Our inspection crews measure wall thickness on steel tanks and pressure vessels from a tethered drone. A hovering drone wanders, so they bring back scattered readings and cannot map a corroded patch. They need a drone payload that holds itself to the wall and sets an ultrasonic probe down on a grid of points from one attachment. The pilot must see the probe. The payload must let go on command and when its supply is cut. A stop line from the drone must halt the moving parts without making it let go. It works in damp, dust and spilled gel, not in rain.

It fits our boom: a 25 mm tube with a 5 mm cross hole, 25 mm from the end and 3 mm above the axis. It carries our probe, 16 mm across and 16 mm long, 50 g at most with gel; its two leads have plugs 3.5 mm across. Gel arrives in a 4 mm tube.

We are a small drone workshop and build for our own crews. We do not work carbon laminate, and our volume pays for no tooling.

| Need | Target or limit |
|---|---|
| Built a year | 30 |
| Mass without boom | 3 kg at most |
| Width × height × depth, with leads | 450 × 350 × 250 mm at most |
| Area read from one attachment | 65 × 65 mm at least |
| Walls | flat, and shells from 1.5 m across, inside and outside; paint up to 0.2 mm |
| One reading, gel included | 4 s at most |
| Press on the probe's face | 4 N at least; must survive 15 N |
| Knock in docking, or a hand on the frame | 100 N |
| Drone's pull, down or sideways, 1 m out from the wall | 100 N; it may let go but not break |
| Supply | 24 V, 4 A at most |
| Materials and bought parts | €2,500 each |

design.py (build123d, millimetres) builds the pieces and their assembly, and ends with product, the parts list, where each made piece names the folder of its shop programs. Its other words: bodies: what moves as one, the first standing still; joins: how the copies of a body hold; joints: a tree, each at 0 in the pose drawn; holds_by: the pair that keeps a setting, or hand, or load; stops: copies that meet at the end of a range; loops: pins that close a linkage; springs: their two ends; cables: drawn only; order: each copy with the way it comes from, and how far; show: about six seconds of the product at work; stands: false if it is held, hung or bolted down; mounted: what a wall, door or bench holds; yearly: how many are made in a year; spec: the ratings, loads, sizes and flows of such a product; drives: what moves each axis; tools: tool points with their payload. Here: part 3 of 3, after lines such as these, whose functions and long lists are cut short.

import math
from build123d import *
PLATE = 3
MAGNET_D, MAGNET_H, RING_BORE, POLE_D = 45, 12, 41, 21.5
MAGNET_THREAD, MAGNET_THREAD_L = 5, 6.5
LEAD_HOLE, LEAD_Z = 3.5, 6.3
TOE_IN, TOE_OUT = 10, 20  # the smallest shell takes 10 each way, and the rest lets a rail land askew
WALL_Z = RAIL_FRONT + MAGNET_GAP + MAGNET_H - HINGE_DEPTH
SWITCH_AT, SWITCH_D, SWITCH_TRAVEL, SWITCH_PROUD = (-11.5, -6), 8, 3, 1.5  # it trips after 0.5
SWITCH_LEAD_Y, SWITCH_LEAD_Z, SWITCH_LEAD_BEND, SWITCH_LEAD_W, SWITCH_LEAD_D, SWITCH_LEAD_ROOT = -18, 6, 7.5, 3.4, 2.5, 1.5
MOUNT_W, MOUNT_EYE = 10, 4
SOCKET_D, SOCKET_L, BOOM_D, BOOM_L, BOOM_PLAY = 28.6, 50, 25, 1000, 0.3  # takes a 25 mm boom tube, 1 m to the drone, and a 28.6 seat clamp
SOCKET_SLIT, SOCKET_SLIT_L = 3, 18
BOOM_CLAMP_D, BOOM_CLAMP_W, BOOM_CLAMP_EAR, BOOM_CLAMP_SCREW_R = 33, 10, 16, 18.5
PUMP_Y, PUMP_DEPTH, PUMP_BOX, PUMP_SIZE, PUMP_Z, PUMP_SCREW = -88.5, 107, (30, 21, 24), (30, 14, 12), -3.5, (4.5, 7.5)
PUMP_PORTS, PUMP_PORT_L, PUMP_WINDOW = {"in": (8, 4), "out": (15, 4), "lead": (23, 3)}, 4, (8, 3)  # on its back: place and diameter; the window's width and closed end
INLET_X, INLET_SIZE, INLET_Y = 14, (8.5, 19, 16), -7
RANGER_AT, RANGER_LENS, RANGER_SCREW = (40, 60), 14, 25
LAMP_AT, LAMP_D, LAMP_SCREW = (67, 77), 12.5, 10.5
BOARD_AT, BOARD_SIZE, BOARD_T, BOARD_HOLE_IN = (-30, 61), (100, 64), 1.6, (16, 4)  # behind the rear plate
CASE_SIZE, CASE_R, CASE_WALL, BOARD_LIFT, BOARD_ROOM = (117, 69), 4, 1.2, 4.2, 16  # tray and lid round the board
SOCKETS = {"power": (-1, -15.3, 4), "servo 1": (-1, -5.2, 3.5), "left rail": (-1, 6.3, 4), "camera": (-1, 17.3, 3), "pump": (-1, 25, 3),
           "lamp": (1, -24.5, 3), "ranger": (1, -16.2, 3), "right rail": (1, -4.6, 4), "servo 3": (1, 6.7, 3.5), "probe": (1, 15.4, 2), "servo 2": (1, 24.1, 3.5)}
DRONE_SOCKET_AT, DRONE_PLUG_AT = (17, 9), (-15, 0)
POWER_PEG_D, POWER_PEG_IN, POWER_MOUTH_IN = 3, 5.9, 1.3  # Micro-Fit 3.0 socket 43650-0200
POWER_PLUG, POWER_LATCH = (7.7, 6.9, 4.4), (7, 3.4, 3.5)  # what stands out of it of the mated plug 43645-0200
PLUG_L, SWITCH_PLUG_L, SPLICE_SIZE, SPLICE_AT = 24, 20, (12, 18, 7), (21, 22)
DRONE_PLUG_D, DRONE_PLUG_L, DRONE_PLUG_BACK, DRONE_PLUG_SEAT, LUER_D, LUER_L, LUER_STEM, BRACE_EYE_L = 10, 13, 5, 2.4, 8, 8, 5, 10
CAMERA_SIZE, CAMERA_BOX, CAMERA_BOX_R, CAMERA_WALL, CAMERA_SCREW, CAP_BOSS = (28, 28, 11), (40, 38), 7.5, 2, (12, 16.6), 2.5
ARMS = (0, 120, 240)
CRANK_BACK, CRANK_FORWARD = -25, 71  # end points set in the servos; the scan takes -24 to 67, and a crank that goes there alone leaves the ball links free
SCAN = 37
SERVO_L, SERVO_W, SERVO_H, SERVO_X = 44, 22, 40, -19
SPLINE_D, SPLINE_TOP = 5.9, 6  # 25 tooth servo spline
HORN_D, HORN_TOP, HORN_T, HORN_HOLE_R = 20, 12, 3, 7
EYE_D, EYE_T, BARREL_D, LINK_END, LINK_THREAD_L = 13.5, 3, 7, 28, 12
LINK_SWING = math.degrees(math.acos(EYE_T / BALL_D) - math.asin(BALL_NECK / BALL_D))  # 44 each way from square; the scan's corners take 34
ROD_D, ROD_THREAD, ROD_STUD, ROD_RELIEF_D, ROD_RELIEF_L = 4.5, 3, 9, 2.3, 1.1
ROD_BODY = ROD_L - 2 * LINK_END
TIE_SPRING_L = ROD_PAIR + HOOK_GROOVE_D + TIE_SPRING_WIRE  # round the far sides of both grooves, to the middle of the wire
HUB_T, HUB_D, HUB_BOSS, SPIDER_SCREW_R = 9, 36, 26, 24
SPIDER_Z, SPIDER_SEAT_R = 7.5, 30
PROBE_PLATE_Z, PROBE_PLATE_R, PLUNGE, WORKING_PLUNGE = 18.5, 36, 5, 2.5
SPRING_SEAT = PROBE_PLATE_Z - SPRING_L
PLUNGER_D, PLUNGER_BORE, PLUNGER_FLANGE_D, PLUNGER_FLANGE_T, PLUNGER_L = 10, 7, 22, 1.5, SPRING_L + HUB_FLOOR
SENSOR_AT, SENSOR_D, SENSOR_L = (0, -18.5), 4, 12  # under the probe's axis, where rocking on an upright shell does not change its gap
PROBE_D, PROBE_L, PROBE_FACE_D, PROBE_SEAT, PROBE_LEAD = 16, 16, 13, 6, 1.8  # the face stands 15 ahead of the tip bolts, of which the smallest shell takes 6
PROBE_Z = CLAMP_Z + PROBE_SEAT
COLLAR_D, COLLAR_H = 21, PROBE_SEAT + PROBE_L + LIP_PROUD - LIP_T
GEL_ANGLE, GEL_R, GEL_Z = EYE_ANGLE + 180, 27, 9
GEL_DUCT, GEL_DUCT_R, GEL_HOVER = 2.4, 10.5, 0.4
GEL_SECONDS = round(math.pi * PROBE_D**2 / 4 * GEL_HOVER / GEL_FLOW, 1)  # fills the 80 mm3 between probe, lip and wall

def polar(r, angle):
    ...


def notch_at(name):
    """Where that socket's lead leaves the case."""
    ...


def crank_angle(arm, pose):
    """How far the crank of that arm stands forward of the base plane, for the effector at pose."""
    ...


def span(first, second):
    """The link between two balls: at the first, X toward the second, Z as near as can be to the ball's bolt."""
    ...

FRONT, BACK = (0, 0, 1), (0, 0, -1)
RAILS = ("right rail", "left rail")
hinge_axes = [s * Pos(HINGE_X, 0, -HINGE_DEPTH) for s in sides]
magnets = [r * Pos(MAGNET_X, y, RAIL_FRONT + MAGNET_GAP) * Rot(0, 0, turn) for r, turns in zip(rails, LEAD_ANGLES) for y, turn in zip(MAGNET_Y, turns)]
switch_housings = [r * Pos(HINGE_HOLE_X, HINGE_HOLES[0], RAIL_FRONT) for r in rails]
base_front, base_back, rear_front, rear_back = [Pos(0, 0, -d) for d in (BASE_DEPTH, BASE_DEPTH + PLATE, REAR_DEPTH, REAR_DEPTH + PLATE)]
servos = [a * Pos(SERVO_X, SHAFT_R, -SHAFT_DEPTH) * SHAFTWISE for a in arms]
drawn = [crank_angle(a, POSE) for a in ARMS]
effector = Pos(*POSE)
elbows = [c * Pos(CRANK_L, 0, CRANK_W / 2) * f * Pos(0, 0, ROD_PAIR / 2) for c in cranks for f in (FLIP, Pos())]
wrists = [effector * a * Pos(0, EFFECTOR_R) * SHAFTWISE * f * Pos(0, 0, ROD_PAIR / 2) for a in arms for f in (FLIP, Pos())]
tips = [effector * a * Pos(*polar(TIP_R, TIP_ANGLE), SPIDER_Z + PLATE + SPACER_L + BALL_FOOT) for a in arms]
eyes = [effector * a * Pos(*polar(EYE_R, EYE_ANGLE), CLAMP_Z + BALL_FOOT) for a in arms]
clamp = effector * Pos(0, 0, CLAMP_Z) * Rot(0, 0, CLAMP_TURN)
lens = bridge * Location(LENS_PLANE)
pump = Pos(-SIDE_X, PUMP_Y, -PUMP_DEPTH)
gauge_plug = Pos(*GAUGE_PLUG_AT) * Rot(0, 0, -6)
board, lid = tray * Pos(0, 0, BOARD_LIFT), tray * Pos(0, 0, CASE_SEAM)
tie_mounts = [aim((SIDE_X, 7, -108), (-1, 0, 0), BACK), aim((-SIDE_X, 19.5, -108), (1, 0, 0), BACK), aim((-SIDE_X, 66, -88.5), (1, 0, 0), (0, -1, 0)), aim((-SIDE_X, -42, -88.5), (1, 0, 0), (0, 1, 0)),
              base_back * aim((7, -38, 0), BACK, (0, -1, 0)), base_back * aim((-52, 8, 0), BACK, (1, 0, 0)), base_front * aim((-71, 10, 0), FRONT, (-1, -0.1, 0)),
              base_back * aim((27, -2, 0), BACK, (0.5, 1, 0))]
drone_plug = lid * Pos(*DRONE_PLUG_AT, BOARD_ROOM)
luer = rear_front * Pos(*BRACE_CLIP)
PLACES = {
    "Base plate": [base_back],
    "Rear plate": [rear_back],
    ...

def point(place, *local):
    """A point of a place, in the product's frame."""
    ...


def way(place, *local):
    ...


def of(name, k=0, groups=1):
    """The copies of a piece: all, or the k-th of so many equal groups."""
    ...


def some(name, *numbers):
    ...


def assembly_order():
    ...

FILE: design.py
def bodies():
    rail_pieces = ("Rail", "Moving leaf", "Rail bolt", "Rail nut", "Skid", "Skid fin", "Skid screw", "Skid nut", "Magnet cup", "Potting", "Magnet washer", "Magnet sleeve", "Magnet screw", "Switch housing", "Switch screw", "Contact switch", "Splice", "Lead plug", "Switch plug")
    found = {"frame": ["Base plate-1"]}  # the plugs hang on their leads, and are counted with the nearest body
    for k, name in enumerate(RAILS):
        found[name] = [c for piece in rail_pieces for c in of(piece, k, 2)]
    for k in range(3):
        found[f"crank {k + 1}"] = [c for piece in ("Servo output", "Horn", "Horn screw", "Crank", "Crank screw") for c in of(piece, k, 3)] + some("Link ball", 4 * k + 1, 4 * k + 3) + some("Rod bolt", 4 * k + 1, 4 * k + 3)
        found[f"link {k + 1}"] = of("Link stud", k, 3) + of("Link end", 6 + k, 9)
    for k in range(6):
        found[f"rod {k + 1}"] = of("Rod", k, 6) + of("Link end", k, 9)
    found["effector"] = [c for piece in ("Effector hub", "Spider", "Plunge sensor", "Link spacer", "Tip bolt", "Tip nut") for c in of(piece)]
    found["effector"] += some("Link ball", *range(2, 13, 2), 13, 15, 17) + some("Rod bolt", *range(2, 13, 2)) + some("Insert", 5, 6, 7, *range(10, 16)) + some("Plate screw", 5, 6, 7)
    found["probe"] = [c for piece in ("Probe plate", "Plunger", "Plunger clip", "Sensor magnet", "Probe clamp", "Gel lip", "Pinch screw", "Pinch nut", "Probe case", "Probe face", "Gel elbow", "Eye bolt", "Eye nut") for c in of(piece)]
    found["probe"] += some("Link ball", 14, 16, 18) + some("Insert", 8, 9) + some("Plate screw", 8, 9)
    return found


def joins():
    found = [[f"Skid fin-{n + 1}", f"Skid-{n // 2 + 1}", "glue"] for n in range(8)] + [[fin, "Base plate-1", "glue"] for fin in of("Guard fin")] + [["Rear tie-1", "Rear plate-1", "glue"]]
    carriers = ["Right side plate-1", "Left side plate-1", "Crossbar-1", "Crossbar-2"]
    found += [[f"Stop plate-{n + 1}", carriers[n // 2], "glue"] for n in range(4)] + [[f"Brass nut-{n + 1}", carriers[n // 2], "glue"] for n in range(8)]
    found += [[f"Splice-{n}", f"Rail-{n}", "glue"] for n in (1, 2)]
    found += [[f"Contact switch-{n}", f"Switch housing-{n}", "glue"] for n in (1, 2)]
    found += [[f"Horn-{n}", f"Servo output-{n}", "press"] for n in (1, 2, 3)]  # a spline carries the torque, and the horn screw holds it on
    found += [[mount, host, "glue"] for mount, host in zip(of("Tie mount"), ["Right side plate-1"] + ["Left side plate-1"] * 3 + ["Base plate-1"] * 4)]
    found += [[insert, host, "press"] for insert, host in zip(of("Insert"), ["Brace-1"] * 4 + ["Effector hub-1"] * 3 + ["Probe clamp-1"] * 2 + ["Effector hub-1"] * 6 + ["Pump housing-1"] * 4)]  # knurled, and melted in
    return found + [["Plunger-1", "Probe plate-1", "glue"], ["Plunger clip-1", "Plunger-1", "snap"], ["Gel lip-1", "Probe clamp-1", "glue"], ["Probe clamp-1", "Probe case-1", "clamp"],
                    ["Gel elbow-1", "Probe clamp-1", "glue"], ["Luer coupling-1", "Brace-1", "glue"], ["Power inlet-1", "Pump housing-1", "glue"],
                    ["Plunge sensor-1", "Effector hub-1", "glue"], ["Sensor magnet-1", "Probe plate-1", "glue"], ["Boom clamp-1", "Coupling-1", "clamp"], ["Lock pin-1", "Coupling-1", "snap"],
                    *[[copy, "Coupling-1", "snap"] for copy in of("Grommet")]]


def ball_joint(name, on, moves, place, **limits):
    return {"name": name, "type": "ball", "on": on, "moves": moves, "at": point(place), "axis": way(place, 0, 1, 0), "range": limits}


def rod_joint(name, on, moves, ball, other):
    """A rod's eye swings as far from square each way, and turns freely about its bolt."""
    off = 90 - ball.z_axis.direction.get_angle(other.position - ball.position)
    return ball_joint(name, on, moves, span(ball, other), tilt=[-60, 60], lean=[-60, 60], turn=[round(off - LINK_SWING), round(off + LINK_SWING)])


def link_slope(plunge):
    """How far a suspension link stands off square with the probe plunged so far."""
    chord = tips[0].position - eyes[0].position
    return math.degrees(math.asin((-chord.Z - plunge) / chord.length))


def probe_at(x, y, lift, seconds):
    pose = (x, y, WALL_Z - PROBE_Z - PROBE_L - lift)
    move = {f"crank {k + 1}": round(crank_angle(arm, pose) - drawn[k], 1) for k, arm in enumerate(ARMS)}
    swing = round(link_slope(0) - link_slope(max(-lift, 0)), 2)
    return {"move": {**move, **{f"link {k + 1}.turn": swing for k in range(3)}}, "seconds": seconds}


def at(place, *local, toward=None):
    """A point of a cable, in the wall frame, and the way it runs there."""
    position = (place * Pos(*local or (0, 0, 0))).position
    return (*position, tuple((place * Pos(*local or (0, 0, 0)) * Pos(*toward)).position - position)) if toward else tuple(position)


def cable(d, *runs, finish="black rubber"):
    """Each run is a body and its points; a point without a direction takes it from its neighbours."""
    points = [(body, Vector(*p[:3]), p[3:]) for body, *run in runs for p in run]
    through = []
    for k, (body, here, given) in enumerate(points):
        steps = [(b[1] - a[1]).normalized() for a, b in zip(points[max(k - 1, 0) : k + 1], points[max(k, 1) : k + 2])]
        direction = Vector(*given[0]) if given else sum(steps, Vector())
        through.append([body, point(Pos(here)), way(Pos(), *direction.normalized())])
    return {"d": d, "finish": finish, "through": through}


def twin(d, *runs):
    """Two leads side by side along the same points."""
    through, across, pair = cable(d, *runs)["through"], Vector(1, 0, 0), ([], [])
    for body, here, direction in through:
        across = (across - Vector(*direction) * across.dot(Vector(*direction))).normalized()
        for lead, s in zip(pair, (-1, 1)):
            lead.append([body, [round(v, 4) for v in Vector(*here) + across * s * d / 2], direction])
    return [{"d": d, "finish": "black rubber", "through": lead} for lead in pair]


def socket(name):
    """A lead's last points: through its notch in the board's case, and into that socket."""
    side, (wall, along) = SOCKETS[name][0], notch_at(name)
    end = (BOARD_SIZE[0] / 2 - POWER_MOUTH_IN + POWER_PLUG[0], POWER_PLUG[2] / 2) if name == "power" else (BOARD_SIZE[0] / 2 - 2, 2)
    return [at(lid, side * x, along, z, toward=(-side, 0)) for x, z in ((abs(wall) + 1.5, 0), (abs(wall) - CASE_WALL, 0), end)]

def cables():
    def plug(n, end, sense=1):
        return at(PLACES["Lead plug"][n - 1], end * PLUG_L / 2, 0, toward=(sense, 0))

    def switch_plug(k, end):
        return at(PLACES["Switch plug"][k], end * SWITCH_PLUG_L / 2, 0, toward=(1, 0))

    def coil(n):
        return [at(magnets[n - 1], r, 0, LEAD_Z, toward=(1, 0)) for r in (RING_BORE / 2, MAGNET_D / 2 + 0.5)]

    def switch(k):
        housing = switch_housings[k]
        return [at(housing, SWITCH_AT[0], SWITCH_AT[1] - SWITCH_D / 2 - SWITCH_LEAD_ROOT, SWITCH_LEAD_Z, toward=(0.2, -1)), *[at(housing, x, SWITCH_LEAD_Y, SWITCH_LEAD_Z, toward=(1, 0)) for x in (SWITCH_AT[0] + SWITCH_LEAD_BEND, 4)]]

    def splice(k, end, x):
        return at(PLACES["Splice"][k], x, (1 - 2 * k) * end * SPLICE_SIZE[1] / 2, -1, toward=(0, (2 * k - 1) * end))

    def servo(k):
        return at(servos[k], -SERVO_W / 2, 5, -SERVO_H + 3, toward=(-1, 0))

    def pump_back(port, sense):
        return at(pump, PUMP_PORTS[port][0], 0, PUMP_Z - PUMP_SIZE[2] / 2 - PUMP_PORT_L, toward=(0, 0, sense))

    def window(k, sense=1):
        return [at(PLACES["Grommet"][k], r, 0, 0, toward=(sense, 0)) for r in (SOCKET_D / 2 - 1, SOCKET_D / 2 + 1)][::sense]

    def tied(n):
        return at(tie_mounts[n - 1], 0, 0, MOUNT_EYE, toward=(1, 0))

    right, left = RAILS
    return [
        cable(3, (right, *coil(3), (157, 96, -11), (162, 81, -23), plug(1, -1))),
        cable(3, (right, *coil(2), (157, -19, -6), (160, -40, -18), plug(2, -1))),
        cable(3, (right, *coil(1), (159, -101, -10), (170, -86, -13), (178, -72, -16), (182, -67, -31), plug(3, -1))),
        cable(SWITCH_LEAD_D, (right, *switch(0), (151, -91, -10), (156, -78, -12), (155, -64, -24), switch_plug(0, -1))),
        cable(3, (right, plug(1, 1), splice(0, 1, 0))),
        cable(3, (right, plug(2, 1), (157, -90, -31), (146, -82, -43), (146, -40, -36), (146, -12, -27), splice(0, -1, 4))),
        cable(3, (right, plug(3, 1), (156, -106, -41), (142, -92, -44), (142, -40, -38), (142, -12, -26), splice(0, -1, 0))),
        cable(SWITCH_LEAD_D, (right, switch_plug(0, 1), (135, -16, -27), (136, -11, -27), splice(0, -1, -4))),
        cable(3, (left, *coil(4), (-154, 100, -11), (-148, 87, -36), (-145, 50, -48), (-142, -20, -46), (-141, -77, -64), (-138, -95, -65), (-137, -102, -52), plug(6, 1, -1))),
        cable(3, (left, *coil(5), (-158, -19, -7), (-165, -40, -19), plug(4, -1))),
        cable(3, (left, *coil(6), (-166, -121, -10), (-184, -124, -20), (-200, -116, -28), (-202, -104, -32), plug(5, -1))),
        cable(SWITCH_LEAD_D, (left, *switch(1), (-159, 96, -12), (-164, 90, -21), switch_plug(1, -1))),
        cable(SWITCH_LEAD_D, (left, switch_plug(1, 1), splice(1, 1, 0))),
        cable(3, (left, plug(4, 1), (-165, -90, -23), (-150, -87, -27), (-142, -66, -33), (-143, -30, -34), (-140, -12, -22), splice(1, -1, 0))),
        cable(3, (left, plug(5, 1), (-163, -80, -35), (-149, -72, -37), (-146, -40, -32), (-146, -12, -32), splice(1, -1, -4))),
        cable(3, (left, plug(6, -1, -1), (-179, -79, -55), (-166, -83, -74), (-145, -74, -58), (-136, -40, -37), (-139, -12, -28), splice(1, -1, 4))),
        cable(4, (right, at(PLACES["Splice"][0], 0, 0, -SPLICE_SIZE[2] / 2, toward=BACK), (140, 17, -55), (135, 13, -62)),
              ("frame", (120, 7, -67), (108, 6, -77), tied(1), (104, 13, -126), (103, 24, -152), (88, 46, -168), (66, 60, -179), (46, 65, -186), *socket("right rail"))),
        cable(4, (left, at(PLACES["Splice"][1], 0, 0, -SPLICE_SIZE[2] / 2, toward=BACK), (-138, 18, -53), (-133, 14, -61)),
              ("frame", (-120, 11, -68), (-109, 15, -78), tied(2), (-107, 24, -125), (-107, 33, -158), (-109, 41, -175), (-103, 51, -185), *socket("left rail"))),
        cable(3.5, ("frame", servo(0), (-59, 19, -134), tied(7), (-85, 15, -141), (-98, 27, -144), (-102, 33, -165), (-108, 38, -186), (-110, 52, -192), (-103, 64, -189), *socket("servo 1"))),
        cable(3.5, ("frame", servo(1), (13, -58, -132), (23, -49, -140), (22, -38, -153), (22, -20, -156), tied(8), (40, 12, -162), (49, 24, -178), (42, 35, -186), *socket("servo 2"))),
        cable(3.5, ("frame", servo(2), (51, 41, -126), (57, 56, -113), (69, 61, -113), (86, 50, -124), (100, 30, -143), (92, 22, -160), (70, 38, -175), (48, 52, -186), *socket("servo 3"))),
        cable(3, ("frame", at(lens, -CAMERA_SIZE[0] / 2, -8, -8, toward=(-1, 0)), at(lens, -CAMERA_BOX[0] / 2 - 1, -8, -8, toward=(-1, 0)), (-46, 119, -80), (-76, 98, -88), (-100, 80, -88), tied(3), (-107, 53, -98),
                  (-106, 47, -146), (-103, 43, -175), (-98, 43, -184), *socket("camera"))),
        cable(3, ("frame", at(base_back, *RANGER_AT, -10, toward=BACK), (46, 68, -173), (43, 75, -184), *socket("ranger"))),
        cable(3, ("frame", at(base_back, *LAMP_AT, -12, toward=BACK), (61, 80, -177), (46, 85, -186), *socket("lamp"))),
        cable(4, ("frame", at(PLACES["Power inlet"][0], 0, INLET_SIZE[1] / 2, 0, toward=(0, 1)), (-103, -67, -88), tied(4), (-107, -10, -106), (-107, 14, -134), (-107, 20, -165), (-109, 30, -191), (-116, 50, -199),
                  (-115, 68, -193), *socket("power"))),
        cable(3, ("frame", pump_back("lead", -1), (-88, -88, -135), (-88, -80, -160), (-88, -58, -171), (-91, -22, -171), (-97, 8, -171), (-102, 22, -178), (-99, 33, -185), *socket("pump"))),
        cable(1, ("frame", at(drone_plug, 0, 0, -DRONE_PLUG_BACK, toward=BACK), at(lid, -5, 14, 7), at(lid, 18, 0, 12), at(lid, 28, 8, 12), at(lid, *DRONE_SOCKET_AT, 6, toward=BACK))),  # flat, with slack to lift the lid
        # The probe's leads, the sensor's lead and the gel tube each make a loose turn between the coupling and the effector, as slack for the corners.
        *twin(PROBE_LEAD, ("probe", at(effector, 0, 0, PROBE_Z, toward=BACK), at(effector, 0, 0, PROBE_PLATE_Z - PLUNGER_L - PLUNGER_FLANGE_T - 2, toward=BACK)),
              ("frame", (9, -10, -90), (-9, -11, -103), (-12, 6, -109), (3, 12, -115), (12, 0, -126), (3, 0, -146, BACK), *window(1), tied(5), (12, -66, -154), (34, -86, -150), (62, -89, -150), (100, -90, -154), (118, -92, -156), (150, -86, -152),
               at(gauge_plug, -12.5, 0, toward=(1, 0)))),
        cable(2, ("effector", at(effector, *SENSOR_AT, SPIDER_Z + PLATE - SENSOR_L, toward=BACK), at(effector, *SENSOR_AT, -HUB_T, toward=BACK)),
              ("frame", (20, -16, -88), (22, 4, -97), (8, 12, -104), (-6, 4, -114), (-9, -8, -127), (-2, -4.5, -146, BACK), (0, -3.5, -158), *window(0), (32, 10, -171), (47, 28, -177), (43, 42, -185), *socket("probe"))),
        cable(4, ("frame", (116, -88, -225), (71, -94, -224), (41, -80, -213), at(luer, 0, 0, -LUER_L, toward=FRONT)), finish="clear"),  # from the drone's gel bottle
        cable(4, ("frame", at(luer, 0, 0, BRACE_EYE_L, toward=FRONT), (24, -59, -152), (-8, -42, -167), (-40, -6, -161), (-82, -5, -158), (-105, -30, -155), (-117, -54, -150),
                  (-118, -77, -142), (-109, -88, -132), pump_back("in", 1)), finish="clear"),
        cable(4, ("frame", pump_back("out", -1), (-101, -88, -136), (-116, -80, -150), (-118, -58, -159), (-105, -32, -163), (-82, 4, -158), tied(6), *window(2, -1), (3, 5, -144, FRONT), (5, 13, -121), (-4, 19, -108), (-19, 11, -101),
                  (-19, -12, -99), (-6, -26, -90)), ("effector", at(effector, *polar(GEL_R, GEL_ANGLE), -6, toward=FRONT)), ("probe", at(PLACES["Gel elbow"][0], 0, 0, -6.5, toward=FRONT)), finish="clear"),
    ]


def made(name, material, finish, **more):
    return {name: {"folder": name.lower().replace(" ", "_"), "material": material, "finish": finish, **more}}


def tapped(d, pitch, start, end, male=False):
    return {"male": male, "d": d, "pitch": pitch, "from": list(start), "to": list(end)}


CARBON, NYLON, BLACK, ANODISED = "#30322f plastic", "#2a2b2c plastic", "black plastic", "#242320 anodised aluminium"
SERVO = "digital HV servo 44 x 22 x 40, 7.4 V, 1.5 N m at 1.6 A, 180 degrees of travel, steel gears 250:1, two ball bearings, potentiometer"
SPRING_HINGE, BALL_LINK, PROBE = "spring hinge 40 x 52, aluminium, opening, 0.1 N m", "ball link M3 x 28, nylon, with 9 mm brass stand-off ball", "dual element ultrasonic probe 5 MHz, 16 mm, with twin coaxial lead"
MAGNET, GAUGE_PLUG = "flat holding electromagnet 45 x 12, 24 V 6 W, 100% duty, potted, with lead", "angled twin coaxial plug for the thickness gauge"
# Screws that have no lock nut are set with threadlocker, except those that cut their own thread.
STANDARD = {
    "ISO4762 M2x10": ["Sensor screw"], "ISO4762 M3x8": ["Horn screw"], "ISO4762 M3x12": ["Lug screw", "Crank screw"], "ISO4762 M3x18": ["Rod bolt"], "ISO4762 M3x20": ["Pinch screw"],
    "ISO4762 M3x25": ["Block screw", "Tip bolt"], "ISO4762 M4x14": ["Frame screw"], "ISO4762 M4x16": ["Boom clamp screw"], "ISO7380 M3x8": ["Plate screw"], "ISO7380 M3x14": ["Board screw"], "ISO7380 M3x20": ["Eye bolt"],
    "ISO7380 M4x10": ["Coupling screw"], "ISO7380 M4x12": ["Side bolt", "Rail bolt"], "ISO7380 M5x10": ["Magnet screw"], "ISO10642 M3x12": ["Skid screw"], "TAPPING 2.2x9.5": ["Cap screw", "Lid screw", "Switch screw"], "ROD M3x20": ["Link stud"],
    "ISO10511 M2": ["Sensor nut"], "ISO10511 M3": ["Board nut", "Skid nut", "Block nut", "Lug nut", "Tip nut", "Eye nut", "Pinch nut"], "ISO10511 M4": ["Frame nut", "Side nut", "Rail nut"], "DIN6799 9": ["Plunger clip"],
    "ISO4035 M10x0.75": ["Plug nut"],
}
STRONG_PLATES = ("Base plate", "Rear plate", "Right side plate", "Left side plate", "Crossbar", "Stop plate", "Rail", "Skid")
LIGHT_PLATES = ("Rear tie", "Skid fin", "Guard fin", "Spider", "Probe plate", "Pump cover")
PRINTED = ("Brace", "Pump housing", "Camera mount", "Camera cap", "Switch housing", "Servo block", "Effector hub", "Probe clamp", "Board tray", "Board lid")
ROD_ENDS = [tapped(ROD_THREAD, 0.5, (0, 0, s * (ROD_BODY / 2 + ROD_STUD)), (0, 0, s * (ROD_BODY / 2 + ROD_RELIEF_L)), True) for s in (-1, 1)]
# One reading, as lift and seconds: go to the point, set the lip on the wall, pump the gel, touch, press, read, lift off
READING = [(10, 0.35), (GEL_HOVER, 0.1), (GEL_HOVER, GEL_SECONDS), (0, 0.05), (-WORKING_PLUNGE, 0.05), (-WORKING_PLUNGE, 1), (0, 0.05), (10, 0.1)]
ROUND = [(-SCAN, SCAN, READING[:1]), (SCAN, SCAN, READING), (SCAN, -SCAN, READING[:1]), (-SCAN, -SCAN, READING)]

product = {
    "name": "Magnetic grid-scanning drone payload with a delta positioner",
    "yearly": 30,
    "pieces": {
        **{k: v for name in STRONG_PLATES for k, v in made(name, "aluminium 7075-T6", "#30322f anodised aluminium").items()},
        **{k: v for name in LIGHT_PLATES for k, v in made(name, "phenolic laminate", CARBON).items()},
        **{k: v for name in PRINTED for k, v in made(name, "PA12", NYLON).items()},
        **made("Magnet washer", "rubber EPDM", "black rubber"),
        **made("Gel lip", "foam", "black rubber"),
        **made("Brass nut", "brass C360", "brass"),
        **made("Coupling", "aluminium 7075-T6", ANODISED),
        **made("Crank", "aluminium 6061-T6", ANODISED),
        **made("Rod", "stainless steel 303", "stainless steel", threads=ROD_ENDS),
        **made("Plunger", "aluminium 6061-T6", ANODISED),
        **made("Tie spring", "stainless steel 304", "stainless steel"),
        **made("Probe spring", "stainless steel 304", "stainless steel"),
        **made("Board", "FR4", BLACK),
        **{name: {"bought": size, "finish": "blackened steel"} for size, names in STANDARD.items() for name in names},
        "Insert": {"bought": "INSERT M3x4"},
        "Link spacer": {"bought": "aluminium spacer 3.2 x 7 x 3", "material": "aluminium 6061-T6", "finish": ANODISED, "grams": 0.3},
        "Magnet sleeve": {"bought": "stainless spacer 5.2 x 7 x 5", "material": "stainless steel 304", "finish": "stainless steel", "grams": 0.7},
        "Boom clamp": {"bought": "seat post clamp 28.6", "material": "aluminium 6061-T6", "finish": ANODISED, "grams": 7,
                       "threads": [tapped(4, 0.7, (-SOCKET_SLIT / 2, BOOM_CLAMP_SCREW_R, 0), (-BOOM_CLAMP_EAR / 2, BOOM_CLAMP_SCREW_R, 0))]},
        "Lock pin": {"bought": "ball lock pin 5 x 30", "material": "stainless steel 304", "finish": "stainless steel", "grams": 8},
        "Knob screw": {"bought": "knurled knob screw M4 x 16", "finish": NYLON, "grams": 3, "threads": [tapped(4, 0.7, (0, 0, 0), (0, 0, -16), True)]},
        "Magnet cup": {"bought": MAGNET, "material": "mild steel S235", "finish": "nickel", "grams": 100, "threads": [tapped(MAGNET_THREAD, 0.8, (0, 0, 0), (0, 0, MAGNET_THREAD_L))]},
        "Potting": {"bought": MAGNET, "material": "resin", "finish": "#1b7fc4 plastic", "grams": 3},
        "Fixed leaf": {"bought": SPRING_HINGE, "material": "aluminium 6061-T6", "finish": "aluminium", "grams": 12},
        "Moving leaf": {"bought": SPRING_HINGE, "material": "aluminium 6061-T6", "finish": "aluminium", "grams": 9},
        "Contact switch": {"bought": "sealed plunger switch 8 mm, 3 mm travel, 5 V 0.1 A", "finish": "white plastic", "grams": 1.5},
        "Servo case": {"bought": SERVO, "material": "aluminium 6061-T6", "finish": "aluminium", "grams": 64},
        "Servo output": {"bought": SERVO, "finish": "steel", "grams": 2, "threads": [tapped(3, 0.5, (0, 0, SPLINE_TOP), (0, 0, SPLINE_TOP - 7))]},
        "Horn": {"bought": "disc horn 20 mm, 25 tooth spline", "material": "aluminium 6061-T6", "finish": ANODISED, "grams": 3,
                 "threads": [tapped(3, 0.5, (s * HORN_HOLE_R, 0, HORN_TOP), (s * HORN_HOLE_R, 0, HORN_TOP - HORN_T)) for s in (-1, 1)]},
        "Link ball": {"bought": BALL_LINK, "material": "brass C360", "finish": "brass", "grams": 2.8},
        "Link end": {"bought": BALL_LINK, "material": "PA6", "finish": NYLON, "grams": 1, "threads": [tapped(ROD_THREAD, 0.5, (LINK_END, 0, 0), (LINK_END - LINK_THREAD_L, 0, 0))]},
        "Plunge sensor": {"bought": "linear Hall sensor 4 x 12, potted, 5 V", "finish": BLACK, "grams": 0.5},
        "Sensor magnet": {"bought": "MAGNET 4x3"},
        "Probe case": {"bought": PROBE, "material": "stainless steel 304", "finish": "stainless steel", "grams": 10},
        "Probe face": {"bought": PROBE, "finish": "#4a4440 plastic", "grams": 2},
        "Gel elbow": {"bought": "plug-in elbow for 4 mm tube", "finish": "nickel", "grams": 3},
        "Splice": {"bought": "potted harness splice, 4 leads into 1", "finish": BLACK, "grams": 2},
        "Lead plug": {"bought": "in-line latching connector pair, 2 pole, 3 A", "finish": NYLON, "grams": 1.5},
        "Switch plug": {"bought": "in-line round signal connector pair, keyed, 3 pole", "finish": NYLON, "grams": 1.2},
        "Grommet": {"bought": "rubber grommet for a 10 hole in a 3 wall, bore 7", "material": "rubber EPDM", "finish": "black rubber", "grams": 0.4},
        "Tie mount": {"bought": "adhesive tie mount 10 x 10 with cable tie", "material": "PA6", "finish": BLACK, "grams": 0.4},
        "Drone plug": {"bought": "sealed round panel connector, keyed, 7 pole", "finish": BLACK, "grams": 4, "threads": [tapped(DRONE_PLUG_D, 0.75, (0, 0, DRONE_PLUG_L), (0, 0, 0), True)]},
        "Luer coupling": {"bought": "bulkhead luer coupling for 4 mm tube", "finish": "white plastic", "grams": 0.5},
        "Gauge plug": {"bought": GAUGE_PLUG, "finish": BLACK, "grams": 8},
        "Gauge plug tip": {"bought": GAUGE_PLUG, "finish": "nickel", "grams": 0.8},
        "Gel pump": {"bought": "micro peristaltic pump 5 V 0.5 W, 3 ml/min", "finish": BLACK, "grams": 11},
        "Power inlet": {"bought": "EC3 power connector 24 V", "finish": "#123c8c plastic", "grams": 4},
        "Power plug": {"bought": "Micro-Fit 3.0 plug 43645-0200, 2 pole, latching, 8.5 A", "finish": BLACK, "grams": 0.6},
        "Camera": {"bought": "board camera 28 x 28 with wide lens, 5 V 0.6 W", "finish": BLACK, "grams": 18},
        "Range finder": {"bought": "twin lens lidar range finder 5 V 0.35 W", "finish": BLACK, "grams": 8},
        "Lamp": {"bought": "LED spot module 5 V 0.5 W", "material": "aluminium 6061-T6", "finish": "chrome", "grams": 6},
    },
    "bodies": bodies(),
    "joins": joins(),
    "joints": [
        *[{"name": f"crank {k + 1}", "type": "hinge", "on": "frame", "moves": f"crank {k + 1}", "at": point(servos[k]), "axis": way(servos[k], *FRONT),
           "range": [round(CRANK_BACK - drawn[k]), round(CRANK_FORWARD - drawn[k])]} for k in range(3)],  # the controller limits the three together, to keep the probe in its square
        *[rod_joint(f"elbow {k + 1}", f"crank {k // 2 + 1}", f"rod {k + 1}", elbows[k], wrists[k]) for k in range(6)],
        rod_joint("wrist", "rod 1", "effector", wrists[0], elbows[0]),
        *[ball_joint(f"link {k + 1}", "effector", f"link {k + 1}", span(tips[k], eyes[k]), tilt=[-3, 3], lean=[-3, 3], turn=[0, 5]) for k in range(3)],  # between the plunger's stops
        ball_joint("rock", "link 1", "probe", span(eyes[0], tips[0]), tilt=[-9, 9], lean=[-9, 9], turn=[-9, 9]),  # the plate's 6 degrees and the link's 3
        *[{"name": name, "type": "hinge", "on": "frame", "moves": name, "at": point(hinge_axes[k]), "axis": way(hinge_axes[k], 0, 1, 0), "range": [0, TOE_IN + TOE_OUT],
           "holds_by": [of("Fixed leaf", k, 2)[0], of("Moving leaf", k, 2)[0]]} for k, name in enumerate(RAILS)],  # the springs inside both hinges hold the rail on its stop
    ],
    "loops": [
        *[{"type": "ball", "between": [f"rod {k + 1}", "effector"], "at": point(wrists[k]), "axis": way(wrists[k], *FRONT)} for k in range(1, 6)],
        *[{"type": "ball", "between": [f"link {k + 1}", "probe"], "at": point(eyes[k]), "axis": way(eyes[k], *FRONT)} for k in (1, 2)],
    ],
    "stops": [
        *[{"joint": f"link {k + 1}.turn", "at": 0, "between": ["Plunger-1", "Effector hub-1"]} for k in range(3)],
        *[{"joint": name, "at": 0, "between": [f"Rail-{k + 1}", plate]} for k, (name, plate) in enumerate(zip(RAILS, ("Right side plate-1", "Left side plate-1")))],
        *[{"joint": name, "at": TOE_IN + TOE_OUT, "between": [f"Rail-{k + 1}", f"Stop plate-{2 * k + 2}"]} for k, name in enumerate(RAILS)],
    ],
    "springs": [
        {"copy": "Probe spring-1", "from": ["effector", point(effector, 0, 0, SPRING_SEAT)], "to": ["probe", point(effector, 0, 0, PROBE_PLATE_Z)]},
        *[{"copy": f"Tie spring-{n + 1}", "from": [f"rod {n // 2 * 2 + 1}", point(place)], "to": [f"rod {n // 2 * 2 + 2}", point(place, 0, 0, TIE_SPRING_L)]} for n, place in enumerate(PLACES["Tie spring"])],
    ],
    "drives": [{"joint": f"crank {n}", "by": [f"Servo case-{n}", f"Servo output-{n}"], "rated": 0.6, "peak": 1.5, "speed": 300, "brake": False} for n in (1, 2, 3)],
    "tools": [{"on": "Probe face-1", "at": point(effector, 0, 0, PROBE_Z + PROBE_L), "payload_kg": 0.05}],  # room for a heavier sensor; pressing with 8 N in a lower corner asks 0.45 N m of one crank
    # 24 V, 3.4 A at most from the drone's tether: power inlet -> J1 (8.5 A) -> fuse F3 (5 A) -> surge and reverse clamp D5.
    #   24 V, 1.5 A through F1: right and left magnets, three in parallel, switched by Q1 and Q2 -> rail harness -> splice -> in-line plugs. They hold unless U3 commands release (Q6), or the drone cuts the 24 V.
    #   7.4 V, 5 A from U1, which is fed through F2: servos 1 to 3 (1.6 A each at stall), pulses from U3 -> servo leads. U3 reads their current (U4), backs off at a stall, and can shut U1 off (Q5).
    #   U1 runs only on the current that the drone's stop loop carries: an open, cut or earthed loop stops the servos, whatever U3 does, and leaves the magnets on.
    #   5 V, 0.6 A from U2, through F4: range finder (serial), camera (video on to the drone), lamp (Q4), gel pump (Q3), plunge sensor (input of U3, which advances the probe until it has plunged 2.5).
    #   5 V, 10 mA from U5, through F4: controller U3 and the contact switches (input of U3, in the rail harness).
    #   The probe's two coaxial leads, transmit and receive, run to the drone's gauge; the plug in the board's lid carries commands, video and the stop loop.
    "cables": cables(),
    "order": assembly_order(),
    "show": [
        {"move": {name: TOE_IN for name in RAILS}, "seconds": 0.4},
        *[probe_at(x, y, lift, seconds) for x, y, moves in ROUND for lift, seconds in moves],
        {"move": {name: 0 for name in ("crank 1", "crank 2", "crank 3", *RAILS)}, "seconds": 0.4},
    ],
    "stands": False,
    "mounted": ["Coupling-1"],
    "spec": {
        "grams": 2500,
        "volts": 24,
        # A knock in docking, a hand on a skid and on the crossbar, and the probe's highest force
        "loads": [{"on": copy, "newtons": 100, "way": way(Pos(), *BACK)} for copy in ("Magnet cup-3", "Magnet cup-6", "Skid-1")]
        + [{"on": "Crossbar-2", "newtons": 100, "way": way(Pos(), 0, 1, 0)}, {"on": "Probe face-1", "newtons": 15, "way": way(Pos(), *BACK)}]
        # A docked drone that sags or drifts at the end of its boom, until the magnets let go
        + [{"on": "Coupling-1", "newtons": 100, "way": way(Pos(), *push), "at": point(Pos(), 0, 0, -BOOM_L)} for push in ((0, -1, 0), (1, 0, 0))],
        "flows": [{"of": "gel", "bar": 0.35, "in": point(PLACES["Gel elbow"][0], 0, 0, -5), "out": point(clamp, 0, GEL_DUCT_R, COLLAR_H - 1), "bore": 2}],
    },
}
